A toy brand needs a remote-controlled robot for children of six and over to drive about on indoor floors. It runs on four omni wheels, so that it can go forwards, sideways and spin on the spot. It has a lit face, sound, a cold water mist and arms that take and hold different poses. The brand sells it through large retail chains, which reopen the price every year, so the cost must leave room to fall without new tooling. It expects 100,000 a year.

Children will fill it with water over the table, drop it and pull at its arms. Spilt water must not reach the electronics. Toy safety rules apply: the battery may be reached only with a tool, and the fasteners must stay with its cover.

The brand supplies the 2.4 GHz handset and a USB charging lead. The battery is charged outside the toy, so its plug must fit that lead: a keyed two-pole in-line connector, 2.5 mm pitch, rated 3 A.

| Target | Value |
|---|---|
| Size, length × width × height | at most 140 × 140 × 180 mm |
| Mass | at most 400 g |
| Speed on a level floor | 0.4 to 0.7 m/s |
| Slope climbed | 5° |
| Supply and power in play | 3.7 V, 6 W |
| Run time at that power | 0.35 h |
| Water carried | at least 5 ml |
| Arm swing, up and down | at least 70° |
| Child's push on the hand of an arm | 20 N |
| Fall onto a hard floor | 850 mm, battery stays enclosed |
| Price ex works | at most €12 |

---

**What the floor asks of the wheels**

I set the wheels in a plus: front, rear, left and right. A straight run then drives two wheels while the other two coast on their rollers. An X layout would push with all four, but its course would depend on four motors keeping equal speed. In the plus, the idle pair can only be turned back through its gears, which resists yaw. That lets me leave out encoders, and the price wants them out.

At 400 g, a 5° slope and 5% rolling drag ask (0.087 + 0.05) × 3.92 = 0.54 N. Over two wheels of 24.5 mm radius that is 6.6 mN·m each.

**Four motors round one cell**

A 14500 lithium cell gives 3.7 V and 800 mAh. It stands upright in the middle. Lying in the chassis, it would have to pass under gears whose teeth reach down to 14 mm above the floor, with the chassis floor at 11 mm, or run through two of the drives.

The motors are brushed, size 130. Laid in line with the wheel axles, each would need 36.5 mm with its shaft, between the cell's wall at 8.8 mm from the centre and the case at 35.5 mm. That is 9.8 mm too much on each side, and the robot would grow from 123 to 143 mm, past the limit. So the motors stand upright, shafts down, 20 mm from the centre, where the torso covers them.

**A train that folds back**

A 9-tooth pinion drives a 36-tooth crown gear. From there the steps are 12 to 39 and 11 to 40 teeth, 47.3 to 1 in all. At 10,000 rpm the wheel turns at about 210 rpm, or 0.54 m/s. Without the middle step the robot would do 1.8 m/s.

The crown gear runs free on the inner end of the wheel's own axle, and the output gear is pressed on the same axle, so each drive needs only one extra 2 mm pin. With 70% efficiency assumed, the motor's 0.4 mN·m at 0.25 A gives 13 mN·m at the wheel, and 1.08 mN·m at 0.5 A gives just over 35.

The largest tooth force is 35 / 10 = 3.5 N, or 3.5 / (3.3 × 0.5 × 0.25) = 8.5 MPa at the root, against about 25 for acetal in long use, so moulded module 0.5 gears will do. Acetal and nylon alternate, so that like never runs on like.

**Wheels without a gap**

Each wheel has two rows of four barrel rollers, 12 mm thick and 18 mm long. One roller covers 43° of the rim. A single row would leave gaps of 47°, in which the wheel would stand on its fixed lobes and could not roll sideways. The second row, turned by 45°, leaves gaps of under 2°.

A TPE tyre sits on a PP core whose 2.6 mm trunnions run in the hub. The core has 0.15 mm of play at each end and the tyre 0.3 mm, so no rubber rubs. One side-plate moulding serves both faces of every wheel.

**Axles in a fall**

The outer roller row hangs 20 mm outside the case. A 3 mm axle hardened to about 900 MPa yields at 900 × 2.65 / 20 = 120 N there. Soft steel at 300 MPa would bend at 40 N. A collar takes a pull on the wheel. A push goes from the axle's end into a web beside the cell bay, before the output gear can close its 0.2 mm gap to the crown gear.

The axles lie in seats split between chassis and gear cover, about 20 mm apart. Above the motors, a deck with two webs holds them down if the robot lands on its head.

**Water outside the shell**

A tank inside the head would drip onto the boards if it leaked. It therefore stands outside, against a flat at the back of the helmet whose lead port lies above the tank's lid, with a shelf that carries spills over the seam below. Its room of 744 mm² by 11.6 mm is 8.6 ml, less about 2.1 ml for the wick tube, disc seat and bosses.

A sprung wick feeds a 16 mm piezo mesh disc. The disc floats between silicone gaskets, under a retainer that also covers its leads. A child fills the tank through a hole that a tethered plug closes.

**Arms that hold a pose**

Servos would cost money and current, so the arms are moved by hand. A flanged peg is trapped in the body's seam, and an O-ring with its 1.5 mm cord squeezed by 0.32 mm gives the friction. The arm swings from 30.5° below level, where the cuff meets the skirt, to 52.5° above, where the claw meets the ear.

A 20 N sideways push on the claw's tips, about 45 mm ahead of the pivot, puts 900 N·mm on the hollow 7.4 mm peg. Its section modulus is 34 mm³, so the plain stress is 26 MPa, about two thirds of what ABS bears.

**Current through one connector**

Four stalled motors at 0.75 A, with 0.85 A for mist, sound and lights, would draw 3.85 A through a 3 A connector. The drivers therefore hold each motor to 0.5 A, which makes 2.85 A, and stays below 3 A if their tolerance is within 7%, still to be shown. The battery's socket on the main board has two ways and the switch's three, so their plugs cannot be swapped.

Harnesses to the face and mist boards climb through the neck in service loops. No wire enters an arm.

**Tools for 100,000 a year**

At this volume the shells, gears and hubs are injection moulded. Shell walls are 1.2 to 1.3 mm to hold the mass down, and the parts split where they draw straight: the case at the axles, the body and helmet at the shoulder plane. The face lens is polycarbonate; the other shells are ABS, which also welds ultrasonically at the hubs and tank.

The 400,000 axles are cold headed. Turning them from 4.6 mm bar, the collar's size, would cut away more than half the steel.

**Building and opening it**

Each wheel is pressed on its axle over an anvil. The press force is estimated at 450 N, too much for the web in the case. Axles and countershafts are then laid in the chassis and the cover is screwed on. Motors, switch, connector, deck and main board drop in from above.

The head is built and closed with its leads plugged, then trapped with the arms between the body halves. The body is held 80 mm above the chassis while the harnesses are plugged, and four screws from below fix it. Removing them opens the robot again.

For charging, two captive screws free the battery door. They back out 5 mm, more than their thread engagement, before their clips stop them.

**Check against the brief**

- Size: met, 123 × 123 × 160 mm of 140 × 140 × 180.
- Mass: met on paper. The plan is 300 g; adding up the pieces gives nearer 340 g of the 400 allowed, to be weighed.
- Speed: met by calculation, 0.54 m/s and on a full cell 0.54 × 4.2 / 3.7 = 0.61, within 0.4 to 0.7.
- Slope: the torque is there, 13 against 6.6 mN·m. Grip is to be tested, because only two wheels drive and nothing is sprung, so an uneven floor can unload them.
- Supply and power: 3.7 V is met. A straight run takes (2 × 0.25 + 0.85) × 3.7 = 5.0 W, but a spin on four motors 6.8 W, so the average in play must be measured against 6 W.
- Run time: to be tested. At its rated capacity a new cell gives 2.96 Wh / 6 W = 0.49 h, and one that has lost a tenth of it 0.44 h, of which the high current may take a fifth. A 600 mAh cell would start from 2.22 Wh / 6 W = 0.37 h and miss the target once it had lost a tenth. The cell is therefore bought to give at least 0.35 × 6 / 0.9 = 2.33 Wh at 6 W when new and to bear 2.85 A; it may cost more.
- Water: met, about 6.5 ml against 5, of which about half a millilitre stays undrawn.
- Spills: to be tested. The tank stands outside the shells, but the speaker's slots below it would let water in. A thin waterproof membrane on a foam ring is therefore stuck over them from inside, before the speaker goes in; it may take some loudness.
- Arm swing: met, 83° against 70°. Whether the O-rings still hold a pose as they age is to be tested.
- Push on the hand: to be tested. The peg holds by calculation only without the notch at its sharp corners, which need a radius. Its short seat in the body's seam, which also takes a pull, and the split cuff are not proved and must be worked out.
- Fall: to be tested, also that the door keeps the battery in. A landing on one wheel can bend its axle, and at the same load the roller trunnions reach about 40 MPa, above the usual yield of PP. The axle must be thickened and the cores moulded in acetal, then both worked out again for the fall.
- Battery access: met, by tool and captive screws. The price of this is a screwdriver at every charge.
- Charging lead: the cell carries a keyed JST SM plug, 2.5 mm and 3 A as asked; the brand must confirm the polarity, and the handset's protocol for the receiver.
- Price: not costed, so neither €12 nor the room to fall is shown; parts, moulding and assembly must be added up before tools are ordered. Four like drives, one side plate used eight times, no encoders and unpowered arms serve it.

Two more points are open. The disc's drive, about 56 V peak to peak, is calculated and not yet measured. At 74 V, a full cell's 4.2 V would raise it to 74 × 4.2 / 3.7 = 84 V, as a sine 84 / 2.83 = 30 V effective on a wet part, and toy safety rules set 24 V. The mist board's coil is therefore wound for 56 V, which a full cell raises to 56 × 4.2 / 3.7 = 64 V, or 64 / 2.83 = 22.6 V effective. This may thin the mist, which must be tried on a nearly empty cell too. The axle seats have no seals against a puddle of spilt water, and must get them unless the spill trial shows that the electronics stay dry.

The trials of power, run time, slope, spills, held poses, push, fall and mist hold up the robot's release, and so does the disc's voltage, which must be measured on a full cell and stay below 24 V effective.

design.py (build123d, millimetres) builds the pieces and their assembly, and ends with product, the parts list, where each made piece names the folder of its shop programs. Its other words: bodies: what moves as one, the first standing still; joins: how the copies of a body hold; joints: a tree, each at 0 in the pose drawn; stops: copies that meet at the end of a range; couples: gears, screws, belts and cables; rolls: how it runs on the floor; cables: drawn only; order: each copy with the way it comes from, and how far; show: about six seconds of the product at work; along: threaded on before the wire is fixed; yearly: how many are made in a year; spec: the ratings, loads, sizes and flows of such a product; drives: what moves each axis. Part 1 of 3:

FILE: design.py
"""Stunt spray robot: a remote-controlled toy on four omni wheels, with a lit face, sound and a cold mist."""

from functools import cache
from math import acos, cos, degrees, hypot, pi, radians, sin, sqrt, tan

from build123d import *


# Mouldings and their screws
WALL = 1.3
SHELL = 1.2  # helmet, body, arms and tank
DRAFT = 1
RIB_DRAFT = 0.6
GAP = 0.1
SCREW_D, PILOT_D, CLEAR_D, BOSS_D, WELL_D = 2.3, 1.8, 2.5, 4.6, 4.9  # tapping screws for plastics
WASHER_HEAD_D = 7
BOARD_T = 1.2
LEAD_IN = 0.5
DIRECTOR_W, DIRECTOR_H = 0.5, 0.35  # the ridge that melts in an ultrasonic weld, drawn as moulded

# Omni wheels: two rows of four rollers, half a pitch apart
WHEEL_R = 24.5
AXLE_Z = WHEEL_R
WHEEL_OUT = 49.25  # from the robot's axis to the middle of a wheel
ROW = 6.25  # from the middle of a wheel to each row
ROLLERS = 4
ROLLER_AT, ROLLER_L = 18.5, 18
ROLLER_PLAY = 0.3
TYRE_T, TYRE_GRIP = (1.2, 0.9), 0.04  # at the middle and at the ends; it is stretched over its core
TRUNNION_D, SPINDLE_L, TRUNNION_PLAY = 2.6, 22, 0.2  # the core's ends run in the hub and take the thrust
CORE_RIBS, CORE_RIB_T = 6, 0.7
LOBE_AT, LOBE_R = 19.2, 4.6
TREAD_D, TREAD_DEPTH, TREAD_PITCH = 1.8, 0.45, 8
SPOKE_W, SPOKE_H, CAP_D, CAP_H, CAP_HOLE = 5.4, 2.6, 14, 3.2, 4
DRUM, DRUM_LEAN = 11.3, 0.14  # eight-sided drum between the rows
HUB_PEG_AT, HUB_PEG_D = 13.2, 1.8

# Gear train of each wheel, 47:1. Places along an axle count outward from the robot's axis
MODULE, PRESSURE_ANGLE, THINNING = 0.5, 20, 0.05
PINION_ADDENDUM, WHEEL_ADDENDUM = 0.9, 1.05  # the teeth stay in mesh with all bearing play taken up
PINION_TEETH, PINION_SHIFT, CROWN_TEETH = 9, 0.45, 36
MIDDLE_TEETH, MIDDLE_SHIFT, WHEEL_TEETH, WHEEL_SHIFT = 12, 0.35, 39, -0.15
LAST_TEETH, LAST_SHIFT, OUTPUT_TEETH, OUTPUT_SHIFT = 11, 0.4, 40, -0.2
GEAR_CENTRES = 12.85
AXLE_D, AXLE_END_D, AXLE_FROM, AXLE_STEP, AXLE_TO = 3, 2.9, 13.2, 27.8, 54.4  # the output gear slips over the inner end on its way to the knurl
AXLE_CONE, AXLE_GRIP = 0.2, 8  # the axle is knurled under the output gear and over AXLE_GRIP in the hub
COLLAR_D, COLLAR_L = 4.6, 0.7  # it seats the output gear and takes a pull on the wheel
KNURL_PRESS = 0.04  # on the plain size; the knurl stands proud of that
RUN = 0.15
GEAR_PIN_D, GEAR_PIN_L, GEAR_PIN_FROM = 2, 12, 22.5
INNER_SEAT, PIN_SEAT, OUTER_SEAT = (13.15, 15.15), (21.4, 24), 32.9
THRUST_WEB = 1.6  # from the inner seat to the cell bay; the axle's end bears on it before the crown gear is touched
END_PLAY, CROWN_PLAY = 0.2, 0.05  # its own thrust keeps the crown gear on the inner seat
CROWN_R, CROWN_BACKLASH = (8.9, 10.3), 0.1
MOTOR_AT, MOTOR_D, MOTOR_FLATS, MOTOR_L = 20, 20, 15, 25  # motor size 130
MOTOR_NOSE, MOTOR_TAIL, SHAFT_D, SHAFT_L, MOTOR_TAG = (6, 1.6), (10, 2), 2, 9.5, (3, 1.4, 22.5)
MOTOR_POCKET = 4.5
PINION_L, PINION_BORE, PINION_Z = 4.8, 1.95, 31.5

# Chassis and gear cover, which part at the axles
CASE, CASE_R, FLOOR_Z, CASE_DRAFT = 35.5, 43.9, 11, 3
BAND_R, BAND_Z = 45.3, (23.3, 28.5)
CORNER_SCREW, CORNER_SLOT_Z = 28.5, 18.5
NICHE = 25.2
COVER_Z = 38.3
COVER_SCREW, COVER_PILOT = (-17.5, -28.8), 1.2  # each screw's boss rises into the cover and locates it
ARCH_R, ARCH_KNEE, ARCH_LEAN = 27, 19, 2
LINER_R = ARCH_R - 0.15
CELL_D, CELL_L, CELL_Z, BAY_D = 14.5, 52, 12.5, 15.2  # lithium cell 14500 with its protection
PAD_D, PAD_T, PAD_SQUEEZE = 12, 3, 1
PLUG_AT, PLUG_WELL, PLUG_Z = (16.3, 16.3), 8.6, 18  # the battery connector stands in a well, under its coiled pigtail
PLUG_SIZE, SOCKET_SIZE = (5.6, 7.4, 7.5), (7.8, 7.8, 17)  # JST SM, two poles
LEAD_GROOVE, LEAD_NOTCH = (4, 3.6), (2.9, 1.2)  # from the cell to the well, and under the motor deck, which grips the pigtail there
DOOR_SCREWS, DOOR_RIM = [(-8.4, -8.4), (7.8, 22.8)], 2.1  # unevenly placed, so that the door fits one way only
DOOR_OUTLINE = [(-12.6, -12.6), (6, -10.4), (22.4, 9), (22.4, 27), (3.4, 27), (-10.6, 5)]
DOOR_SCREW_D, DOOR_SCREW_L, DOOR_HEAD, INSERT_D, INSERT_L = 2.5, 12, (5, 2.1), 3.5, 4  # M2.5, head to ISO 7045
CLIP_BORE, CLIP_D, CLIP_T, CLIP_TRAVEL = 1.9, 4.5, 0.5, 5  # DIN 6799; the screw backs out by CLIP_TRAVEL before its clip meets the door
SWITCH_AT, SWITCH_SIZE, SWITCH_THROW, SLIDER = (-16.9, -18.4), (6.7, 12.7, 6.4), 2.2, 3.9  # SS-12D10
WELL_WALL, KERB = 1, 1.5
SLIDER_L, SWITCH_PITCH, SWITCH_TAG = 5, 4.7, 3.5
POST, BOARD_PROP = 16, 17.2  # the board is screwed at two corners and propped at the others, under its supply sockets
DECK_Z = COVER_Z + MOTOR_L
MAIN_Z, MAIN_HALF, MAIN_CORNER = 69, 23, 26.5

# Body: height, half width, half depth and radius on the diagonal
SKIN = [(26, 47, 47, 44.9), (31, 47.2, 47.2, 45.1), (36, 47.4, 47.4, 45.2), (41, 47.4, 47.3, 44.7), (46, 47.2, 46.9, 43.6),
        (51, 46.5, 45.8, 41.9), (56, 44.6, 43, 39.6), (61, 41.2, 38.2, 37.6), (66, 38.6, 34.7, 36.4), (71, 37.7, 33.6, 35.9),
        (76, 37.4, 33.4, 35.7), (81, 37, 33.2, 35.4), (86, 35.8, 32.7, 34.5), (91, 32.8, 31.8, 32.4), (96, 28, 29.5, 28.8)]
HEM_Z, LUG_H = BAND_Z[1], 7
LEG_RIDGE = (36.9, 9, 48)  # a barrel that swells each leg: its axis on the diagonal, its radius and its top
NECK_R, NECK_Z, NECK_SLOPE = 27, 91.7, 5
NECK_KEY = 2
BODY_SCREWS = [(28.4, 84.3, 10), (35, 56, 11)]  # x, z, and how far the joint lies before the seam
PACK_FROM, PACK_TO, PACK_SIZE, PACK_Z, PACK_TAPER, PACK_TILT = 12, 53, (50.5, 42), 83.6, 5, 4
PACK_ROUND = (9, 16, 8)  # top corners, bottom corners and back edge
SPEAKER_D, SPEAKER_H, SPEAKER_Y, SPEAKER_Z, GRILLE_PITCH = 27, 4.5, 46.5, 86, 3.2
MEMBRANE_SIZE, MEMBRANE_HOLE, MEMBRANE_T, FILM_T = 19, 15.4, 0.8, 0.2  # it keeps water out of the speaker's slots; its foam ring holds the film off the wall, free to move
BADGE_TOP = [(0, 89.3), (10, 89.2), (16.6, 88), (20.8, 85), (23, 80)]
BADGE_TAB = [(26.3, 78), (26.3, 74.2)]
BADGE_FOOT = [(23.2, 72.2), (20.4, 68.6), (14, 66.8), (0, 66.3)]
BADGE_T, BADGE_PEG, BADGE_PEG_D = 1.4, (13, 77), 3

# Head; heights count from its centre
HEAD_Z, HEAD_R = 114.5, 39
HEAD_IN = HEAD_R - SHELL
CROWN_BAND, CROWN_RISE = 14, 0.7
PLINTH_HALF, PLINTH_L, PLINTH_RISE = 8, 18, 0.5  # the step round the crest, from its middle
WINDOW_BROW = [(0, 23.4), (13.5, 23), (16.3, 24.5)]
WINDOW_SIDE = [(22, 22.8), (26, 20), (29, 16.5), (32, 7.5), (32.6, -1.5), (31.6, -8), (28.6, -13.5), (23.3, -16.8), (13, -18.2), (0, -18.4)]
VISOR_R, VISOR_LAP = HEAD_IN - 0.05, 1.12
VISOR_TAB = (33.3, 16.2)  # one at each side, for the props of the rear half; one takes the gate
PROP_AT, PROP_Z, NEST_T = 29.4, -3.5, 1
LENS_R = VISOR_R - SHELL - 0.05
EYE, EYE_RING, EYE_R, EYE_BRIDGE = (14.7, 8.5), (6.2, 7.8), 5.3, 1
NOSE_TOP, NOSE_BASE, NOSE_HALF, NOSE_LINE = 2.8, -5.6, 5.2, 1.3
SMILE_Z, SMILE_R, SMILE_W, SMILE_ARC = -8, 6, 1.7, 150
FACE_Y, FACE_SCREW = 21, (17, -9.5)
FACE_OUTLINE = [(20, 19), (25, 13), (25, 0), (21, -13), (10, -17)]
HEAD_SCREW = (13, 30, 10)
MIST_Y, MIST_Z, MIST_SIZE, MIST_SCREW = 21, 16.5, (32, 16), 12.5
CREST_FOOT, EAR_TONGUE = (4.4, 6.4), (6, 1.6)  # they stand in the helmet's seam
EAR_SCREW, EAR_THREAD = 32, 7  # a screw in the rear half passes through each tongue
EAR_RISE, EAR_R, EAR_TOP = 12, 16.6, 42.7
EAR_TAB = [(10.5, 4.5), (13.5, 10), (19, 9)]  # forward, and half height
EAR_TIP = [(14, 8.8), (21.6, 8.4)]
CREST_SIDE = [(-15.8, 33), (-11.7, 45.8), (1.5, 45.2), (2.5, 44.5), (3.5, 45.3), (7, 44.3), (11, 40), (13.5, 33)]
CREST_W = (11, 6.6)
CREST_CHEEK, CREST_RIB = (-10, 0.5, 9.2, 42.3), (3.4, 5.6, 8.2, 43.8)  # steps on its flanks: from and to along it, width and height
EAR_POCKET = (12.6, 9.4)  # a crescent above and below the bars: its radius, and where its chord lies

# Arms; the forearm's lengths count from the elbow
SHOULDER_X, SHOULDER_Z, SHOULDER_R = 43.5, 78, 11.5
ARM_DROOP = {"right": 10, "left": 5}
ARM_SEAT = (35.2, 38)  # the body's bearing, inside and outside
ARM_PEG_D, ARM_FLANGE_D, ARM_HUB_D, ARM_CORE_D = 7.4, 10.2, 10.5, 4.6
ARM_KNOB_D, ARM_GRIP = 11.7, 2.9  # the shoulder slides on the hub, and the O-ring holds it against the knob
ARM_LOW, ARM_HIGH = -30.5, 52.5  # from level; the cuff meets the skirt, and the claw the ear
RING_CORD, RING_SQUEEZE = 1.5, 0.32  # greased O-rings 10.5 x 1.5 at shoulders and wrists
ELBOW, TOE_IN = (6.5, 13), 11  # outboard and forward of the shoulder; the forearms point inward
CUFF_BACK_R, CUFF_WIDEST, CUFF_TO, CUFF_R = 7.9, 13, 19, 13.3
TENON_AF, TENON_FLANGE_AF, TENON_L = 10.4, 12.8, 1.7
CUFF_SCREW = 7.7
CLAW_AT, CLAW_R, CLAW_BACK, CLAW_BORE, CLAW_MOUTH = 22, 11.4, 5.9, 9.6, 7.6
CLAW_LIP, CLAW_EDGE = 1.5, 0.4
WRIST_D, WRIST_FLANGE_D, WRIST_WALL = 6, 9, (13.2, 15)

# Water tank and atomiser on the backpack
TANK_Y, TANK_R, TANK_FRONT, TANK_Z = 33.3, 25.3, 35, (106, 120)  # it stands outside the helmet, against a closed flat
TANK_SCREW, TANK_BOSS = (10, 112.5), 7.5  # x and z of two blind bosses, screwed from inside the helmet
SHELF_W, SHELF_TO, SHELF_T = 40, 41.6, 1.6  # under the tank; it carries spills over the seam of helmet and backpack
LEAD_PORT, LEAD_PORT_Z = (5.4, 4.2), 127  # for the disc's plug; it lies above the lid and rises inward
LEAD_WAY, HOOD_SIDE = (3, 5.2), (3, 9, 9.2)  # under the retainer's hood: width, and start from the disc's middle; knee height, top from the disc's middle, and top height
HOOD_FLANGE = (8, 13)  # it covers the port, and its foot steadies the hood on the lid: widths at top and foot
DISC_Y, DISC_D, DISC_T = 46.8, 16, 0.7
GASKET_D, GASKET_BORE, GASKET_T, GASKET_SQUEEZE, SEAT_DEPTH = 18.2, 13.4, 1.3, 0.25, 3.4  # one below the disc's rim and one above
WICK_D, SPRING_D, SPRING_WIRE, SPRING_L, SPRING_FREE = 8, 6.5, 0.3, 2.4, 5
SUMP_D, SUMP_DEPTH = 7.2, 1.7  # it seats the spring, so that the wick reaches the last half millilitre
RETAINER_SCREW, FILLER, FILLER_D, FILLER_L, PLUG_SQUEEZE = 12.3, (18.4, 40.6), 5.6, 2.4, 0.3
PULL_TAB, PULL_WAY, TETHER_AT, TETHER_D = (14, 7), 20, (-6.3, 17.5), 2  # from the filler: the tab overhangs the tank, and the tether ends in an eye of the lid
VENT_D = 0.5  # it lets air in, and surface tension keeps the water from coming out
WICK_SLOT = 2

# Sockets: x and y on their board, and the way that the lead leaves in degrees (None: upright)
MAIN_SOCKETS = {"battery": (15.3, 15.3, None), "switch": (-15.3, -15.3, None), "front": (0, -16.5, 270), "left": (16.5, 0, 0), "rear": (0, 16.5, 90),
                "right": (-16.5, 0, 180), "speaker": (-7.4, 16.5, 90), "face": (0.5, -11.2, None), "mist": (0, 12, None)}
AERIAL_AT, AERIAL_L = (18.5, -8), 31  # a quarter wave at 2.4 GHz
FACE_SOCKET, MIST_SOCKETS = (0, 14.5), {"supply": (-4.2, -4), "disc": (5, -4)}
WIRE_D, SUPPLY_WIRE_D = 1, 1.3  # AWG 26 and 22
MOTOR_BOW = 9.5  # each motor lead bows aside, so that its plug can be held before the socket

FRONT = Plane.XZ.location  # x to the right, y up, z forward
SIDE = Plane.YZ.location  # x backward, y up, z to the right
DIAGONAL = Rot(0, 0, 45)


# Shapes that many pieces share
def slope(angle):
    return tan(radians(angle))


def polar(r, angle):
    return r * cos(radians(angle)), r * sin(radians(angle))


def both_sides(half):
    """The closed outline of which half lies at +x."""
    return half + [(-x, y) for x, y in reversed(half) if x]


def outline(corners, radius=0):
    with BuildSketch() as sketch:
        Polygon(*corners, align=None)
        if radius:
            fillet(sketch.vertices(), radius)
    face = sketch.face()
    return face if face.normal_at().Z > 0 else -face


def turned(*corners):
    """A solid of revolution about z through corners (radius, z)."""
    return Solid.revolve(FRONT * outline(corners), 360, Axis.Z)


def pin(d, z0, z1):
    return Solid.make_cylinder(d / 2, abs(z1 - z0), Plane.XY.offset(min(z0, z1)))


def boss(d, tip, root, draft=RIB_DRAFT):
    """A boss or core pin: d across at its tip, thicker toward its root."""
    return turned((0, tip), (d / 2, tip), (d / 2 + abs(root - tip) * slope(draft), root), (0, root))


def pilot(mouth, floor):
    """The hole for a tapping screw, PILOT_D across at half depth."""
    return boss(PILOT_D - abs(mouth - floor) * slope(RIB_DRAFT), floor, mouth)


def drafted(face, root, tip, draft=DRAFT):
    """An outline at height root, drawn up or down to tip and narrowing on the way."""
    way = Vector(0, 0, abs(tip - root))
    solid = Solid.extrude_taper(face, way, draft) if draft else Solid.extrude(face, way)
    return Pos(0, 0, root) * (solid if (solid.center().Z > 0) == (tip > root) else solid.mirror(Plane.XY))


def tapered(face, root, tip, size):
    """An outline at height root, shrinking about its own middle to size at tip."""
    middle = face.bounding_box().center()
    return Solid.make_loft([Pos(0, 0, z) * scale(face, by, about=middle).faces()[0].outer_wire() for z, by in ((root, 1), (tip, size))], ruled=True)


def rib(x, y, tip, root, draft=RIB_DRAFT):
    """A rib that spans x and y (from, to) at its tip, thicker toward its root."""
    more = abs(root - tip) * slope(draft)
    (x0, x1), (y0, y1) = sorted(x), sorted(y)
    return drafted(outline([(x0 - more, y0 - more), (x1 + more, y0 - more), (x1 + more, y1 + more), (x0 - more, y1 + more)]), root, tip, draft)


def funnel(x, y, throat, mouth):
    """The lead-in of an oblong hole that spans x and y at height throat."""
    return rib(x, y, throat, mouth, 35)


def block(x, y, z):
    return rib(x, y, z[1], z[0], 0)


def ball(r):
    """A ball with its poles on z and its seam at the back."""
    return Rot(0, 0, 90) * Solid.make_sphere(r)


def about(size):
    return -size / 2, size / 2


# Wheels
ROLLER_PITCH = 360 / ROLLERS
WINDOW_HALF = ROLLER_L / 2 + ROLLER_PLAY
ROLLER_END_R = sqrt(WHEEL_R**2 - (ROLLER_L / 2) ** 2) - ROLLER_AT
ROLLER_PLACES = [Rot(0, 0, ROLLER_PITCH * (k + 0.5)) * Pos(ROLLER_AT, 0, 0) * Rot(90, 0, 0) for k in range(ROLLERS)]
ROWS = [Pos(0, 0, ROW), Pos(0, 0, -ROW) * Rot(0, 0, ROLLER_PITCH / 2) * Rot(180, 0, 0)]


def barrel(middle, end, length):
    with BuildPart() as solid:
        with BuildSketch(Plane.XZ):
            with BuildLine():
                ThreePointArc((end, -length / 2), (middle, 0), (end, length / 2))
                Polyline((end, length / 2), (0, length / 2), (0, -length / 2), (end, -length / 2))
            make_face()
        revolve()
    return solid.part


def roller_bore(more=0.0):
    return barrel(WHEEL_R - ROLLER_AT - TYRE_T[0] + more, ROLLER_END_R - TYRE_T[1] + more, ROLLER_L)


def make_roller():
    with BuildPart() as roller:
        add(barrel(WHEEL_R - ROLLER_AT, ROLLER_END_R, ROLLER_L))
        add(roller_bore(), mode=Mode.SUBTRACT)
    return roller.part


def make_roller_core():
    end, r = SPINDLE_L / 2, TRUNNION_D / 2
    with BuildPart() as core:
        add(pin(2 * (WHEEL_R - ROLLER_AT), *about(CORE_RIB_T + 0.2)))
        with PolarLocations(0, CORE_RIBS // 2, angular_range=180):
            for side in (1, -1):
                add(rib(about(12), about(CORE_RIB_T), side * ROLLER_L / 2, 0))
        add(roller_bore(TYRE_GRIP), mode=Mode.INTERSECT)
        add(turned((0, -end), (r - 0.4, -end), (r - 0.02, 0.4 - end), (r, -ROLLER_L / 2), (r + 0.1, 0), (r, ROLLER_L / 2), (r - 0.02, end - 0.4), (r - 0.4, end), (0, end)))
    return core.part


def trunnion_seat():
    return pin(TRUNNION_D + TRUNNION_PLAY, *about(SPINDLE_L + 1.5 * TRUNNION_PLAY))


@cache
def roller_window():
    inner, ends = 2 * ROLLER_AT - WHEEL_R - 0.6, ROLLER_AT - ROLLER_END_R - 0.6
    with BuildSketch() as window:
        with BuildLine():
            ThreePointArc((ends, -WINDOW_HALF), (inner, 0), (ends, WINDOW_HALF))
            Polyline((ends, WINDOW_HALF), (30, WINDOW_HALF), (30, -WINDOW_HALF), (ends, -WINDOW_HALF))
        make_face()
    grown = Face(window.wire().offset_2d(6 * slope(DRAFT), kind=Kind.INTERSECTION))
    return Rot(0, 0, ROLLER_PITCH / 2) * drafted(grown if grown.normal_at().Z > 0 else -grown, 6, -0.5)


@cache
def lobe_cuts():
    """What each lobe loses: the rollers' window, the trunnions' half seats, its hollow and the tread grooves."""
    seat = ROLLER_PLACES[0] * trunnion_seat()
    apex = (SPINDLE_L / 2 + 1.1) * sqrt(2)
    hollow = Rot(0, 0, 180) * Solid.make_torus(LOBE_AT, LOBE_R - SHELL) & drafted(outline([(apex, 0), (apex + 8, -8), (apex + 8, 8)]), -0.5, 5, 2)
    grooves = [Rot(0, 0, TREAD_PITCH * (k - 1.5)) * Pos(LOBE_AT + LOBE_R + TREAD_D / 2 - TREAD_DEPTH, 0) * boss(TREAD_D, -0.5, 5, 2) for k in range(4)]
    return [roller_window(), seat, hollow, *grooves]


@cache
def lobes():
    """Half of the four lobes between a row's rollers, flat side down."""
    with BuildPart() as ring:
        with BuildSketch(Plane.XZ.rotated((0, 0, ROLLER_PITCH / 2))):
            with Locations((LOBE_AT, 0)):
                Circle(LOBE_R)
            split(bisect_by=Plane.XZ, keep=Keep.BOTTOM)
        revolve()
        for cut in lobe_cuts():
            with PolarLocations(0, ROLLERS):
                add(cut, mode=Mode.SUBTRACT)
    return ring.part


def director_arc(r, arc):
    """An energy director under z = 0, on an arc about +x."""
    return Rot(0, 0, -arc / 2) * Solid.revolve(FRONT * outline([(r - DIRECTOR_W / 2, 0), (r + DIRECTOR_W / 2, 0), (r, -DIRECTOR_H)]), arc, Axis.Z)


def make_hub_side():
    with BuildPart() as plate:
        add(pin(2 * (LOBE_AT - LOBE_R) + 1.6, 0, SHELL))
        add(boss(CAP_D, CAP_H, SHELL, 8))
        with PolarLocations(0, ROLLERS):
            for side in (1, -1):  # two ribs along each spoke
                add(Pos(6, side * 3.2) * Rot(0, 0, -side * 11) * rib((0, 10.2), about(1), SPOKE_H, SHELL, 5))
            add(roller_window(), mode=Mode.SUBTRACT)
        add(lobes())
        add(boss(CAP_D - 2 * WALL, CAP_H - WALL - 0.3, 0, 3), mode=Mode.SUBTRACT)
        add(boss(CAP_D - 3, CAP_H - 0.4, CAP_H, 30), mode=Mode.SUBTRACT)
        add(boss(CAP_HOLE + 2.4, CAP_H, CAP_H - 0.5, 20))
        add(pin(CAP_HOLE, 0, CAP_H), mode=Mode.SUBTRACT)
        with PolarLocations(HUB_PEG_AT, ROLLERS):
            add(turned((0, 0), (HUB_PEG_D / 2, 0), (HUB_PEG_D / 2, -1.7), (HUB_PEG_D / 2 - 0.3, -2), (0, -2)))
        with PolarLocations(0, ROLLERS):  # the welds lie on both rims of each lobe
            add([director_arc(LOBE_AT + LOBE_R - 0.8, 22), director_arc(LOBE_AT - LOBE_R + 1, 12)])
    return plate.part


def drum_corners(side):
    """The drum at its outer (1) or inner (-1) end: each flat leans out toward the spoke that it carries."""
    a, b = DRUM + side * DRUM_LEAN / 2, DRUM - side * DRUM_LEAN / 2
    y = b * sqrt(2) - a
    return [(Rot(0, 0, 90 * k) * Pos(a, way * y, side * ROW)).position for k in range(4) for way in (-1, 1)]


def make_hub_centre():
    sleeve, bore = AXLE_D / 2 + 1.5, (AXLE_D - KNURL_PRESS) / 2
    with BuildPart() as hub:
        add(Solid.make_loft([Wire.make_polygon(drum_corners(side)) for side in (-1, 1)], ruled=True))
        for row in ROWS:
            add(row * turned((sleeve, 0), (DRUM - SHELL, 0), (DRUM - SHELL - 0.1, SHELL / 2 - ROW), (sleeve + 0.1, SHELL / 2 - ROW)), mode=Mode.SUBTRACT)
            add(row * Rot(180, 0, 0) * lobes())
            with Locations(row), PolarLocations(0, ROLLERS):
                add(block((DRUM - 0.5, LOBE_AT - LOBE_R + 0.9), about(SPOKE_W), (-SPOKE_H, 0)))
                add(Pos(HUB_PEG_AT, 0) * pin(HUB_PEG_D + GAP, -SPOKE_H, 0), mode=Mode.SUBTRACT)
        floor = AXLE_TO - WHEEL_OUT
        add(turned((0, floor), (bore, floor), (bore, 0.5 - ROW), (bore + 0.4, -ROW), (0, -ROW)), mode=Mode.SUBTRACT)
    return hub.part


def axle_profile():
    step, length, thin, thick = AXLE_STEP - AXLE_FROM, AXLE_TO - AXLE_FROM, AXLE_END_D / 2, AXLE_D / 2
    seat = step + OUTPUT_L
    collar = [(thick, seat), (COLLAR_D / 2, seat), (COLLAR_D / 2, seat + COLLAR_L), (thick, seat + COLLAR_L)]
    return [(0, 0), (thin - 0.25, 0), (thin, 0.25), (thin, step), (thick, step + AXLE_CONE), *collar, (thick, length - 0.4), (thick - 0.3, length), (0, length)]


def make_axle():
    with BuildPart() as axle:
        with BuildSketch(Plane.XZ):
            Polygon(*axle_profile(), align=None)
        revolve()
    return axle.part


# Gears
def pitch_r(teeth):
    return MODULE * teeth / 2


def tooth_angle(teeth, shift, r):
    """Half the angle, in radians, that an involute tooth spans at radius r."""
    involute = lambda a: tan(a) - a
    base = pitch_r(teeth) * cos(radians(PRESSURE_ANGLE))
    thick = MODULE * (pi / 2 + 2 * shift * slope(PRESSURE_ANGLE)) - THINNING
    return thick / (2 * pitch_r(teeth)) + involute(radians(PRESSURE_ANGLE)) - involute(acos(min(base / r, 1)))


def root_r(teeth, shift):
    return pitch_r(teeth) + MODULE * (shift - 1.25)


@cache
def spur(teeth, shift):
    """The outline of a spur gear, with a tooth on +x."""
    root, tip = root_r(teeth, shift), pitch_r(teeth) + MODULE * (shift + (PINION_ADDENDUM if teeth <= MIDDLE_TEETH else WHEEL_ADDENDUM))
    start = max(pitch_r(teeth) * cos(radians(PRESSURE_ANGLE)), root)
    at = lambda k, side, r: polar(r, 360 * k / teeth + side * degrees(tooth_angle(teeth, shift, r)))
    with BuildSketch() as gear:
        with BuildLine():
            edges = []
            for k in range(teeth):
                edges += [Edge.make_three_point_arc(*(at(k, side, r) for r in (start, (start + tip) / 2, tip))) for side in (-1, 1)]
                edges += [Edge.make_line(at(k, -1, tip), at(k, 1, tip)), Edge.make_line(at(k, 1, root), at(k + 1, -1, root))]
                edges += [Edge.make_line(at(k, side, root), at(k, side, start)) for side in (-1, 1) if start > root]
            add(edges)
        make_face()
    return gear.sketch


def bore(d, z0, z1, lead=0.25):
    """A through bore with a lead-in at both ends."""
    return turned((0, z0), (d / 2 + lead, z0), (d / 2, z0 + lead), (d / 2, z1 - lead), (d / 2 + lead, z1), (0, z1))


def make_pinion():
    with BuildPart() as gear:
        extrude(spur(PINION_TEETH, PINION_SHIFT), PINION_L, dir=(0, 0, 1))
        add(bore(PINION_BORE, 0, PINION_L), mode=Mode.SUBTRACT)
    return gear.part


CROWN_FROM = INNER_SEAT[1] + CROWN_PLAY
CROWN_L = AXLE_STEP - END_PLAY - CROWN_FROM
CROWN_FACE = MOTOR_AT - CROWN_FROM - pitch_r(PINION_TEETH) - MODULE * (PINION_SHIFT + 1.15)
COMPOUND_FROM = PIN_SEAT[1] + END_PLAY
COMPOUND_L = OUTER_SEAT - END_PLAY - COMPOUND_FROM
COMPOUND_WHEEL, COMPOUND_RECESS = (0.6, 2.8), 0.9
OUTPUT_L = OUTER_SEAT - END_PLAY - COLLAR_L - AXLE_STEP
OUTPUT_WHEEL, OUTPUT_WEB = (0.6, 3.9), 1.4


def crown_tooth(r):
    """The section of a crown tooth at radius r: the rack that rolls on the motor's pinion there."""
    rolling, axis = r * PINION_TEETH / CROWN_TEETH, MOTOR_AT - CROWN_FROM
    flank = tan(acos(pitch_r(PINION_TEETH) * cos(radians(PRESSURE_ANGLE)) / rolling))
    half = pi * r / CROWN_TEETH - rolling * tooth_angle(PINION_TEETH, PINION_SHIFT, rolling) - CROWN_BACKLASH / 2
    low, high = CROWN_FACE - 0.05, axis - root_r(PINION_TEETH, PINION_SHIFT) - 0.15
    wide = lambda z: min(half + (axis - rolling - z) * flank, pi * r / CROWN_TEETH - 0.1)
    return Wire.make_polygon([(r, -wide(low), low), (r, wide(low), low), (r, wide(high), high), (r, -wide(high), high)])


def make_crown_gear():
    teeth_from = CROWN_L - 7.5
    with BuildPart() as gear:
        add(turned((0, 0), (2.6, 0), (2.8, 0.4), (CROWN_R[1] + 0.1, 0.4), (CROWN_R[1] + 0.1, CROWN_FACE), (3.75, CROWN_FACE), (3.7, teeth_from), (0, teeth_from)))
        with PolarLocations(0, CROWN_TEETH):
            add(Solid.make_loft([crown_tooth(r) for r in CROWN_R], ruled=True))
        extrude(Pos(0, 0, teeth_from) * spur(MIDDLE_TEETH, MIDDLE_SHIFT), CROWN_L - teeth_from, dir=(0, 0, 1))
        add(bore(AXLE_END_D + GAP, 0, CROWN_L, 0.15), mode=Mode.SUBTRACT)
    return gear.part


def make_compound_gear():
    low, high = COMPOUND_WHEEL
    rim = root_r(WHEEL_TEETH, WHEEL_SHIFT) - 1.3
    with BuildPart() as gear:
        extrude(Pos(0, 0, low) * spur(WHEEL_TEETH, WHEEL_SHIFT), high - low, dir=(0, 0, 1))
        add(boss(2 * rim - 0.3, low + COMPOUND_RECESS, low, 10), mode=Mode.SUBTRACT)
        add(boss(4.2, 0, high, 3))
        extrude(Pos(0, 0, high) * spur(LAST_TEETH, LAST_SHIFT), COMPOUND_L - high, dir=(0, 0, 1))
        add(bore(GEAR_PIN_D + GAP, 0, COMPOUND_L), mode=Mode.SUBTRACT)
    return gear.part


def make_output_gear():
    low, high = OUTPUT_WHEEL
    rim, middle, hub = root_r(OUTPUT_TEETH, OUTPUT_SHIFT) - 1.3, (low + high) / 2, AXLE_D + 2.8
    with BuildPart() as gear:
        extrude(Pos(0, 0, low) * spur(OUTPUT_TEETH, OUTPUT_SHIFT), high - low, dir=(0, 0, 1))
        for face, end, side in ((low, 0, -1), (high, OUTPUT_L, 1)):
            add(boss(2 * rim - 0.3, middle + side * OUTPUT_WEB / 2, face, 8), mode=Mode.SUBTRACT)
            add(boss(hub, end, middle, 3))
        add(bore(AXLE_D - KNURL_PRESS, 0, OUTPUT_L), mode=Mode.SUBTRACT)
    return gear.part


# Chassis and gear cover
def along_axle(x=0.0, out=0.0):
    """A place on the front drive's axle, or beside it, with z pointing outward."""
    return Pos(x, -out, AXLE_Z) * FRONT


def seat_ribs(root):
    """The ribs that carry one drive's axle and gear pin, and the web that takes a knock on its wheel."""
    spans = [(0, INNER_SEAT), (GEAR_CENTRES, PIN_SEAT), (0, (OUTER_SEAT, CASE - 1)), (GEAR_CENTRES, (OUTER_SEAT, CASE - 1))]
    web = rib(about(THRUST_WEB), (-BAY_D / 2 - 0.5, -INNER_SEAT[0] - 0.5), AXLE_Z, root)
    return [web, *(rib((x - 2.7, x + 2.7), (-a, -b), AXLE_Z, root) for x, (a, b) in spans)]


def seats():
    return [along_axle() * pin(AXLE_END_D + RUN, AXLE_FROM - GAP, CROWN_FROM + 0.2), along_axle() * pin(AXLE_D + RUN, OUTER_SEAT - 0.5, CASE + 1),
            along_axle(GEAR_CENTRES) * pin(GEAR_PIN_D + 0.05, GEAR_PIN_FROM - GAP, GEAR_PIN_FROM + GEAR_PIN_L + GAP)]


def case_plan(inset=0.0):
    with BuildSketch() as plan:
        Rectangle(2 * (CASE - inset), 2 * (CASE - inset))
        Circle(CASE_R - inset, mode=Mode.INTERSECT)
        fillet(plan.vertices(), 4 - inset)
    return plan.face()


def tray(inset=0.0):
    solid = drafted(case_plan(inset), AXLE_Z, FLOOR_Z + inset, CASE_DRAFT)
    return solid.fillet(2.4 - inset, solid.faces().sort_by(Axis.Z)[0].edges())


def corner_well():
    """The well of a corner screw, which breaks out of the corner as a slot."""
    r = CORNER_SCREW * sqrt(2)
    with BuildPart() as well:
        with BuildSketch(Plane.YZ.offset(r)):
            with BuildLine():
                top, half = CORNER_SLOT_Z - WELL_D / 2, WELL_D / 2 + 0.3
                ThreePointArc((-half, top), (0, CORNER_SLOT_Z), (half, top))
                Polyline((half, top), (half + 0.3, FLOOR_Z - 1), (-half - 0.3, FLOOR_Z - 1), (-half, top))
            make_face()
        extrude(amount=6)
        add(Pos(r, 0) * boss(WELL_D, AXLE_Z - 1.7, FLOOR_Z - 1, 2.5))
    return DIAGONAL * well.part


def plug_well(more, tip, root):
    return Pos(*PLUG_AT) * rib(about(PLUG_WELL + 2 * more), about(PLUG_WELL + 2 * more), tip, root)


def switch_well(more, tip, root):
    return Pos(*SWITCH_AT) * rib(*(about(size + 2 * more) for size in SWITCH_SIZE[:2]), tip, root)


CLIP_Z = FLOOR_Z + CLIP_TRAVEL
CLIP_ROOM = CLIP_Z + CLIP_T + 0.3
INSERT_Z = CLIP_ROOM + 1 + INSERT_L  # the insert, drawn at the size of its hole, is set hot from above, so that the screw draws it against a floor


def bay(more=0.0):
    """What the door covers: the room for the cell, the groove for its lead, the connector's well and the wells of the screws' clips."""
    groove = DIAGONAL * rib((0, hypot(*PLUG_AT)), about(LEAD_GROOVE[0] + 2 * more), FLOOR_Z + LEAD_GROOVE[1] + more, FLOOR_Z - 1)
    clips = [Pos(*place) * boss(CLIP_D + 0.6 + 2 * more, CLIP_ROOM + more, FLOOR_Z - 1) for place in DOOR_SCREWS]
    return [boss(BAY_D + 2 * more, AXLE_Z, FLOOR_Z - 1), groove, plug_well(more, AXLE_Z, FLOOR_Z - 1), *clips]


def make_chassis():
    floor, corner, pilot_top = FLOOR_Z + WALL, CORNER_SCREW * sqrt(2), AXLE_Z + COVER_PILOT
    with BuildPart() as room:
        add(tray(WALL))
        with PolarLocations(0, 4):
            add(seat_ribs(floor), mode=Mode.SUBTRACT)
            add(Pos(*COVER_SCREW) * boss(BOSS_D, AXLE_Z, floor), mode=Mode.SUBTRACT)
            add(DIAGONAL * Pos(corner, 0) * boss(WELL_D + 2.6, AXLE_Z, floor, 2.5), mode=Mode.SUBTRACT)
            add(DIAGONAL * rib((corner, corner + 6), about(WELL_D + 2.8), AXLE_Z, floor, 2.5), mode=Mode.SUBTRACT)
        add(boss(BAY_D + 2 * SHELL, AXLE_Z, floor), mode=Mode.SUBTRACT)
        add(DIAGONAL * rib((0, hypot(*PLUG_AT)), about(LEAD_GROOVE[0] + 2 * WELL_WALL), FLOOR_Z + LEAD_GROOVE[1] + WELL_WALL, floor), mode=Mode.SUBTRACT)
        add([plug_well(WELL_WALL + 0.05, AXLE_Z, floor), switch_well(WELL_WALL + 0.1, AXLE_Z, floor)], mode=Mode.SUBTRACT)
        add(Pos(*COVER_SCREW) * rib(about(3), (0, 3.4), AXLE_Z, floor), mode=Mode.SUBTRACT)  # it ties this boss to the switch's well
        with Locations(*DOOR_SCREWS):
            add(boss(CLIP_D + 2.7, CLIP_ROOM + 1, floor), mode=Mode.SUBTRACT)
            add(boss(2 * INSERT_D, INSERT_Z, floor), mode=Mode.SUBTRACT)
    with BuildPart() as chassis:
        add(tray())
        add(room.part, mode=Mode.SUBTRACT)
        with PolarLocations(0, 4):
            for seat in seats():
                add(seat, mode=Mode.SUBTRACT)
            add(corner_well(), mode=Mode.SUBTRACT)
            add(Pos(CORNER_SCREW, CORNER_SCREW) * pin(CLEAR_D, FLOOR_Z, AXLE_Z), mode=Mode.SUBTRACT)
            add(Pos(*COVER_SCREW) * turned((0, AXLE_Z), (BOSS_D / 2, AXLE_Z), (BOSS_D / 2, pilot_top - LEAD_IN), (BOSS_D / 2 - 0.4, pilot_top), (0, pilot_top)))
            add(Pos(*COVER_SCREW) * pilot(pilot_top, floor + 1), mode=Mode.SUBTRACT)
        for cut in bay():
            add(cut, mode=Mode.SUBTRACT)
        with Locations(*DOOR_SCREWS):
            add(pin(DOOR_SCREW_D + 0.4, CLIP_Z, INSERT_Z), mode=Mode.SUBTRACT)
            add(boss(INSERT_D - KNURL_PRESS, INSERT_Z - INSERT_L, INSERT_Z), mode=Mode.SUBTRACT)
        add(switch_well(GAP, floor, AXLE_Z), mode=Mode.SUBTRACT)
        add(Pos(*SWITCH_AT) * block(about(SLIDER + 0.8), about(SLIDER + SWITCH_THROW + 0.8), (FLOOR_Z, floor)), mode=Mode.SUBTRACT)
    return chassis.part


def arch(r):
    """A wheel arch about the axle: a round top, straight shoulders and upright legs."""
    knee = polar(r / cos(radians(ARCH_KNEE)), ARCH_KNEE)
    shoulder = polar(r, 2 * ARCH_KNEE)
    foot = (knee[0] + (knee[1] + 6) * slope(ARCH_LEAN), -6)
    with BuildSketch() as sketch:
        with BuildLine():
            ThreePointArc(shoulder, (0, r), (-shoulder[0], shoulder[1]))
            Polyline(*both_sides([shoulder, knee, foot]))
        make_face()
    face = sketch.face()
    return face if face.normal_at().Z > 0 else -face


def liner(r, start):
    """An arch liner's outside or inside, from start outward; its back leans for draft."""
    return along_axle(0, CASE) * Rot(RIB_DRAFT, 0, 0) * drafted(arch(r), start - CASE, 14, 0)


def cover_room(inset):
    """The gear cover's hood, inset from its outside."""
    with BuildPart() as hood:
        add(drafted(Face.make_rect(2 * (CASE - inset - GAP), 2 * (CASE - inset - GAP)), AXLE_Z, COVER_Z - inset))
        with PolarLocations(0, 4):
            add(rib((NICHE - inset, 50), (NICHE - inset, 50), BAND_Z[1] - inset, COVER_Z + 1, DRAFT), mode=Mode.SUBTRACT)
        add(boss(2 * (BAND_R - inset) - 0.5, COVER_Z + 1, BAND_Z[0]), mode=Mode.INTERSECT)
    return hood.part


def motor_outline(more):
    with BuildSketch() as plan:
        Circle(MOTOR_D / 2 + more)
        Rectangle(30, MOTOR_FLATS + 2 * more, mode=Mode.INTERSECT)
    return plan.face()


def make_gear_cover():
    under, tower, rim = COVER_Z - WALL, CELL_Z + CELL_L + PAD_T - PAD_SQUEEZE, COVER_Z + MOTOR_POCKET
    nose, socket, pilot_top = (MOTOR_NOSE[0] + GAP) / 2, (BOSS_D + RUN) / 2, AXLE_Z + COVER_PILOT
    with BuildPart() as pocket:
        add(drafted(motor_outline(1.45), COVER_Z, rim))
        add(drafted(motor_outline(0.2), rim, COVER_Z), mode=Mode.SUBTRACT)
        add(drafted(motor_outline(0.2 + LEAD_IN), rim, rim - 1, 30), mode=Mode.SUBTRACT)
        add(rib(about(13), (5, 10), COVER_Z, rim, DRAFT), mode=Mode.SUBTRACT)
    with BuildPart() as room:
        add(cover_room(WALL))
        with PolarLocations(0, 4):
            add(seat_ribs(under), mode=Mode.SUBTRACT)
            add(Pos(*COVER_SCREW) * boss(WELL_D + 2.2, AXLE_Z, under), mode=Mode.SUBTRACT)
            add(Pos(CORNER_SCREW, CORNER_SCREW) * boss(BOSS_D + 0.4, AXLE_Z, under), mode=Mode.SUBTRACT)
        add(boss(BAY_D + 2 * SHELL, AXLE_Z, under), mode=Mode.SUBTRACT)
        add([plug_well(SHELL, AXLE_Z, under), switch_well(SHELL + 2 * GAP, AXLE_Z, under)], mode=Mode.SUBTRACT)
    with BuildPart() as cover:
        add(pin(2 * BAND_R + 2, *BAND_Z))
        add(cover_room(0))
        with PolarLocations(0, 4):
            add(liner(LINER_R, CASE - WALL))
            add(liner(LINER_R - SHELL, CASE), mode=Mode.SUBTRACT)
        add(turned((0, BAND_Z[0]), (BAND_R, BAND_Z[0]), (BAND_R - 30 * slope(RIB_DRAFT), BAND_Z[0] + 30), (0, BAND_Z[0] + 30)), mode=Mode.INTERSECT)
        add(pin(2 * (CASE_R + 0.15), BAND_Z[0], AXLE_Z), mode=Mode.SUBTRACT)
        add(room.part, mode=Mode.SUBTRACT)
        add(boss(BAY_D + 2.1, tower + SHELL, under + 0.5))
        add(turned((0, AXLE_Z), (BAY_D / 2 + 0.1, AXLE_Z), (CELL_D / 2 + 0.07, tower), (0, tower)), mode=Mode.SUBTRACT)
        with PolarLocations(0, 4):
            with Locations((0, -MOTOR_AT)):
                add(pocket.part)
                add(turned((0, under), (nose, under), (nose, COVER_Z - LEAD_IN), (nose + LEAD_IN, COVER_Z), (0, COVER_Z)), mode=Mode.SUBTRACT)
            for seat in seats():
                add(seat, mode=Mode.SUBTRACT)
            with Locations(COVER_SCREW):
                add(boss(WELL_D, pilot_top + 1.5, COVER_Z), mode=Mode.SUBTRACT)
                add(turned((0, AXLE_Z), (socket + 0.3, AXLE_Z), (socket, AXLE_Z + 0.4), (socket, pilot_top), (0, pilot_top)), mode=Mode.SUBTRACT)
            with Locations(COVER_SCREW, (CORNER_SCREW, CORNER_SCREW)):
                add(pin(CLEAR_D, AXLE_Z, BAND_Z[1]), mode=Mode.SUBTRACT)
        with Locations((POST, -POST), (-POST, POST)):  # hollow posts for the motor deck
            add(boss(BOSS_D + 0.2, DECK_Z, under + 0.5))
            add(boss(2.6, DECK_Z - 8, under), mode=Mode.SUBTRACT)
            add(pilot(DECK_Z, DECK_Z - 6.8), mode=Mode.SUBTRACT)
        # Switch and battery connector drop into their wells once the cover is on; kerb and chimney keep water out of them
        add([switch_well(SHELL + 0.35, COVER_Z + KERB, COVER_Z), plug_well(SHELL + 0.4, DECK_Z, COVER_Z)])
        add([switch_well(2 * GAP, AXLE_Z, COVER_Z + KERB), plug_well(0, AXLE_Z, DECK_Z)], mode=Mode.SUBTRACT)
        add(Pos(*SWITCH_AT) * funnel(*(about(size + 0.6) for size in SWITCH_SIZE[:2]), COVER_Z + KERB - 0.6, COVER_Z + KERB), mode=Mode.SUBTRACT)
        add(Pos(*PLUG_AT) * block(about(LEAD_NOTCH[0]), (0, PLUG_WELL), (DECK_Z - LEAD_NOTCH[1], DECK_Z)), mode=Mode.SUBTRACT)
    return cover.part


def make_motor_deck():
    # It holds the motors down by their tails and the switch by a leg, roofs the connector's well and carries the main board
    tail, thick, leg = MOTOR_TAIL[0] / 2 + GAP, 1.6, (SWITCH_AT[0], SWITCH_AT[1] + SWITCH_PITCH / 2)
    with BuildPart() as deck:
        with BuildSketch():
            Circle(BAY_D / 2 + 4.4)
            with PolarLocations(0, 2, angular_range=180):
                SlotCenterToCenter(2 * MOTOR_AT, MOTOR_TAIL[0] + 4)
            with PolarLocations(0, 2, 45, 180):
                SlotCenterToCenter(2 * POST * sqrt(2), 7)
            with PolarLocations(0, 2, 90):  # two webs bear on the motors right beside the screws, and hold them in a fall on the head
                RectangleRounded(MOTOR_AT, MOTOR_AT, 3, align=Align.MIN)
            with Locations(PLUG_AT):
                RectangleRounded(PLUG_WELL + 3.2, PLUG_WELL + 3.2, 0.6)
            with Locations(leg):
                RectangleRounded(8, 5, 1)
            Circle(BAY_D / 2 + 1.3, mode=Mode.SUBTRACT)
        extrude(amount=thick)
        with PolarLocations(MOTOR_AT, 4):
            add(turned((0, 0), (tail + LEAD_IN, 0), (tail, LEAD_IN + 0.2), (tail, thick), (0, thick)), mode=Mode.SUBTRACT)
        add(Pos(*leg) * rib(about(5), about(1.2), FLOOR_Z + WALL + SWITCH_SIZE[2] - DECK_Z, 0))
        with Locations((POST, -POST), (-POST, POST)):
            add(boss(BOSS_D + 0.4, MAIN_Z - DECK_Z, 1))
            add(pin(CLEAR_D, 0, MAIN_Z - DECK_Z), mode=Mode.SUBTRACT)
        with Locations((BOARD_PROP, BOARD_PROP), (-BOARD_PROP, -BOARD_PROP)):
            add(boss(2, MAIN_Z - DECK_Z, 1))
    return deck.part


def make_battery_door():
    # It lies under the chassis, carries the cell and the connector, and is stiffened by a rim
    plan = outline(DOOR_OUTLINE, 3.6)
    inside = Face(plan.outer_wire().offset_2d(-SHELL))
    with BuildPart() as door:
        add(drafted(plan, 0, -WALL - DOOR_RIM))
        add(drafted(inside, -WALL - DOOR_RIM, -WALL), mode=Mode.SUBTRACT)
        add(turned((5.8, 0), (BAY_D / 2, 0), (BAY_D / 2 - 0.5, CELL_Z - FLOOR_Z), (6, CELL_Z - FLOOR_Z)))
        add(Pos(*PLUG_AT) * rib(about(4), (2.2, 3.2), PLUG_Z - FLOOR_Z, 0, DRAFT))
        with Locations(*DOOR_SCREWS):
            add(pin(DOOR_SCREW_D + 0.3, -WALL, 0), mode=Mode.SUBTRACT)
    return door.part


def make_cell_pad():
    with BuildPart() as pad:
        with BuildSketch():
            Circle(PAD_D / 2)
        extrude(amount=PAD_T)
    return pad.part


# Body
@cache
def skin(inset):
    """The body's front, inset from its outside, running a little past the seam."""
    sections = []
    for k, (z, *sizes) in enumerate(SKIN):
        below, above = SKIN[max(k - 1, 0)], SKIN[min(k + 1, len(SKIN) - 1)]
        side, front, corner = (size - inset * hypot(1, (b - a) / (above[0] - below[0])) for size, a, b in zip(sizes, below[1:], above[1:]))
        oval = lambda a: 1 / hypot(cos(radians(a)) / side, sin(radians(a)) / front)
        points = [(*polar(oval(a) + (corner - oval(45)) * sin(radians(2 * a)) ** 2, -a), z) for a in range(-30, 211, 15)]
        sections.append(Wire([Edge.make_spline(points, parameters=list(range(len(points)))), Edge.make_line(points[-1], points[0])]))
    return Solid.make_loft(sections)


def neck_cone(z):
    """All that lies above a shallow cone through the neck at height z."""
    return turned((0, z + NECK_R * slope(NECK_SLOPE)), (60, z - (60 - NECK_R) * slope(NECK_SLOPE)), (60, 120), (0, 120))

def backpack(inset=0.0, start=0.0):
    top, bottom, edge = (r - inset for r in PACK_ROUND)
    more = start * slope(PACK_TAPER)
    with BuildSketch() as plan:
        Rectangle(*(size - 2 * inset + 2 * more for size in PACK_SIZE))
        corners = plan.vertices().group_by(Axis.Y)
        fillet(corners[0], top + more + 3.6)
        fillet(plan.vertices().group_by(Axis.Y)[-1], bottom + more + 3.6)
    solid = drafted(plan.face(), -start, PACK_TO - PACK_FROM - inset, PACK_TAPER)
    return Pos(0, PACK_FROM, PACK_Z) * Rot(PACK_TILT - 90, 0, 0) * solid.fillet(edge, solid.faces().sort_by(Axis.Z)[-1].edges())


def end_arch():
    """The opening over the front wheel, widening forward."""
    return along_axle() * drafted(arch(ARCH_R + 22 * slope(RIB_DRAFT)), CORNER_SCREW + 22, CORNER_SCREW, RIB_DRAFT)


def side_arches():
    return [Rot(0, 0, way) * along_axle() * drafted(arch(ARCH_R), CORNER_SCREW + 3.5, 52, 0) for way in (90, -90)]


def arm_bores():
    return [Pos(0, 0, SHOULDER_Z) * SIDE * pin(ARM_PEG_D + RUN, side * (ARM_SEAT[0] - 0.5), side * (ARM_SEAT[1] + 1)) for side in (1, -1)]


def corner_pilots():
    return [Pos(side * CORNER_SCREW, -CORNER_SCREW) * pilot(HEM_Z - 1, HEM_Z + LUG_H) for side in (1, -1)]


def body_core():
    """The middle of the body's wall, and the neck."""
    return skin(SHELL / 2) - neck_cone(NECK_Z - 0.7) + pin(2 * NECK_R + 0.3, NECK_Z - 4, NECK_Z + 4)


def leg_ridge():
    out, r, top = LEG_RIDGE
    with BuildPart() as ridge:
        with BuildSketch(Plane.XZ):
            with BuildLine():
                ThreePointArc((r - 1.1, HEM_Z - 1), (r, HEM_Z + 6), (r - 3.6, top))
                Polyline((r - 3.6, top), (0, top), (0, HEM_Z - 1), (r - 1.1, HEM_Z - 1))
            make_face()
        revolve()
    return Pos(0, -out) * Rot(0, 0, 90) * ridge.part


def body_half(outside=(), hollow=(), inside=()):
    """What both halves of the body share, as the front one stands."""
    with BuildPart() as room:
        add(skin(SHELL))
        add(neck_cone(NECK_Z - 1.4), mode=Mode.SUBTRACT)
        add(pin(2 * NECK_R + 0.3, NECK_Z - 4, NECK_Z + 4))
        for solid in hollow:
            add(solid)
        for side in (1, -1):
            add(FRONT * rib((side * ARM_SEAT[0], side * 42), (SHOULDER_Z - 6.5, SHOULDER_Z + 6), -1, 20), mode=Mode.SUBTRACT)
            add(FRONT * rib((side * (ARCH_R - 1), side * (CORNER_SCREW + 2.3)), (HEM_Z - 3, HEM_Z + LUG_H), CORNER_SCREW, 42, DRAFT), mode=Mode.SUBTRACT)
        for solid in inside:
            add(solid, mode=Mode.SUBTRACT)
    with BuildPart() as half:
        add(skin(0))
        add(neck_cone(NECK_Z), mode=Mode.SUBTRACT)
        for side in (1, -1):
            add(Pos(0, 0, SHOULDER_Z) * SIDE * turned(*((r, side * x) for r, x in ((0, 34), (10.6, 34), (9, ARM_SEAT[1] - 0.07), (0, ARM_SEAT[1] + 0.08)))))
            add(Rot(0, 0, side * 45) * leg_ridge())
        for solid in outside:
            add(solid)
        add(block((-60, 60), (-70, 0), (HEM_Z, 110)), mode=Mode.INTERSECT)
        add(room.part, mode=Mode.SUBTRACT)
        add([end_arch(), *side_arches(), *arm_bores()], mode=Mode.SUBTRACT)
        with Locations((CORNER_SCREW, -CORNER_SCREW), (-CORNER_SCREW, -CORNER_SCREW)):
            add(pin(BOSS_D, HEM_Z, HEM_Z + LUG_H - 0.1))
        add(corner_pilots(), mode=Mode.SUBTRACT)
    return half.part


def screw_places(screws):
    """Where a front boss meets a rear tube; z points forward."""
    return [FRONT * Pos(side * x, z, forward) for x, z, forward in screws for side in (1, -1)]


def screw_tube(length):
    return boss(WELL_D + 2, 0.8, -length)


def screw_well():
    """The well in a rear tube, the screw's hole, and the socket that takes the front boss."""
    return turned((0, 1), (BOSS_D / 2 + 0.35, 1), (BOSS_D / 2 + 0.05, 0), (CLEAR_D / 2, 0), (CLEAR_D / 2, -1.5), (WELL_D / 2, -1.5), (WELL_D / 2 + 45 * slope(RIB_DRAFT), -46.5), (0, -46.5))


def make_body_front():
    places = screw_places(BODY_SCREWS)
    pegs = [FRONT * Pos(side * BADGE_PEG[0], BADGE_PEG[1]) for side in (1, -1)]
    key = FRONT * rib(about(NECK_KEY), (NECK_Z - 3, NECK_Z - 1), NECK_R + 0.2, 34)
    with BuildPart() as front:
        add(body_half(inside=[*(p * boss(BOSS_D, 0, 20) for p in places), *(p * boss(BADGE_PEG_D + 2.2, 27.5, 34) for p in pegs), key]))
        with Locations(*places):
            add(pilot(0, 7.2), mode=Mode.SUBTRACT)
        with Locations(*pegs):
            add(pin(BADGE_PEG_D + GAP, 27, 36), mode=Mode.SUBTRACT)
    return front.part


def helmet_room():
    return Pos(0, 0, HEAD_Z) * Rot(0, 90, 0) * ball(HEAD_R + 0.2)


def make_body_rear():
    about_turn = Rot(0, 0, 180)
    places = screw_places(BODY_SCREWS)
    speaker = Pos(0, SPEAKER_Y, SPEAKER_Z) * FRONT
    with BuildPart() as ring:  # the speaker's seat
        add(boss(SPEAKER_D + 2.4, 2.5, -9))
        add(turned((0, 3), (SPEAKER_D / 2 + 0.15, 3), (SPEAKER_D / 2 + 0.05, 0), (SPEAKER_D / 2 - 1, 0), (SPEAKER_D / 2 - 1.2, -9), (0, -9)), mode=Mode.SUBTRACT)
    inside = [*(p * screw_tube(45) & block((-60, 60), (-1, 30), (40, 100)) for p in places), speaker * ring.part]
    with BuildPart() as rear:
        add(about_turn * body_half([about_turn * (backpack() - helmet_room())], [about_turn * backpack(SHELL, 14)], [about_turn * s for s in inside]))
        for place, (_, _, forward) in zip(places, [s for s in BODY_SCREWS for _ in range(2)]):
            add(place * screw_tube(forward + 1))
            add(place * screw_well(), mode=Mode.SUBTRACT)
        with BuildSketch(Plane(speaker)):
            for k in range(-2, 3):
                with Locations((k * GRILLE_PITCH, 0)):
                    SlotOverall(14 - k * k, 1.4, rotation=90)
        extrude(amount=-10, mode=Mode.SUBTRACT)
    return rear.part


def badge_block():
    """The badge's outline, narrowing forward."""
    mirrored = lambda points: [(-x, z) for x, z in points]
    tab = [BADGE_TOP[-1], *BADGE_TAB, BADGE_FOOT[0]]
    with BuildSketch() as plan:
        with BuildLine():
            Spline(*mirrored(BADGE_TOP[:0:-1]), *BADGE_TOP)
            Spline(*BADGE_FOOT, *mirrored(BADGE_FOOT[-2::-1]))
            Polyline(*tab)
            Polyline(*mirrored(tab))
        make_face()
        fillet([v for v in plan.vertices() if abs(v.X) > BADGE_FOOT[0][0] + 1], 1.6)
    return FRONT * tapered(plan.face(), 24, 42, 0.96)


def make_badge():
    with BuildPart() as back:
        add(skin(-0.05))
        with Locations(*(FRONT * Pos(side * BADGE_PEG[0], BADGE_PEG[1]) for side in (1, -1))):
            add(turned((0, 27.6), (BADGE_PEG_D / 2 - 0.3, 27.6), (BADGE_PEG_D / 2, 28), (BADGE_PEG_D / 2, 36), (0, 36)), mode=Mode.SUBTRACT)
    with BuildPart() as badge:
        add(skin(-0.05 - BADGE_T))
        add(badge_block(), mode=Mode.INTERSECT)
        add(back.part, mode=Mode.SUBTRACT)
    return badge.part


# Head, about its own centre
EARS = [Rot(0, side * (90 - EAR_RISE), 0) for side in (-1, 1)]
EAR_SCREWS = [ear * Pos(0, EAR_TONGUE[1] / 2 + 0.3, EAR_SCREW) * FRONT for ear in EARS]
CREST_SEAT = sqrt(HEAD_IN**2 - (WASHER_HEAD_D / 2) ** 2)  # where the crest's screw bears
COLLAR_Z = NECK_Z - HEAD_Z
PLINTH_R = HEAD_R + CROWN_RISE + PLINTH_RISE
TANK_SCREWS = screw_places([(TANK_SCREW[0], TANK_SCREW[1] - HEAD_Z, TANK_BOSS - TANK_FRONT)])


def head_ball(r):
    return Rot(0, 90, 0) * ball(r)


def window(size=1.0):
    """The visor's opening: a cone from the head's centre, so that its edge stands square to the helmet."""
    flat = lambda x, z: Vector(x, z) * (size / sqrt(HEAD_IN**2 - x * x - z * z))
    wires = []
    for out in (8, 42):
        brow = [flat(x, z) * out for x, z in [(-x, z) for x, z in WINDOW_BROW[:0:-1]] + WINDOW_BROW]
        side = [flat(x, z) * out for x, z in both_sides([WINDOW_BROW[-1]] + WINDOW_SIDE)]
        edges = [Edge.make_line(*brow[:2]), Edge.make_three_point_arc(*brow[1:4]), Edge.make_line(*brow[3:]), Edge.make_spline(side)]
        wires.append(FRONT * Pos(0, 0, out) * Wire(edges))
    return Solid.make_loft(wires, ruled=True)


def crest_foot(more=0.0):
    with BuildSketch() as foot:
        Ellipse(CREST_FOOT[0] / 2 + more, CREST_FOOT[1] / 2 + more)
    return foot.face()


def seam_holes():
    """The holes for the crest's foot and the ears' tongues, half in each half of the helmet."""
    slots = [ear * block(*(about(size + 0.4) for size in EAR_TONGUE), (HEAD_IN - 2, HEAD_R + 1)) for ear in EARS]
    return [drafted(crest_foot(GAP), HEAD_IN - 1, HEAD_R + 2, 0), *slots]


def head_room():
    """The inside of the helmet, and the throat through its collar."""
    rise = slope(NECK_SLOPE)
    with BuildPart() as room:
        add(head_ball(HEAD_IN))
        add(turned((0, COLLAR_Z + 1.3 - NECK_R * rise), (50, COLLAR_Z + 1.3 + (50 - NECK_R) * rise), (50, 50), (0, 50)), mode=Mode.INTERSECT)
        add(pin(2 * (NECK_R - WALL), COLLAR_Z - 7, COLLAR_Z + 3))
    return room.part
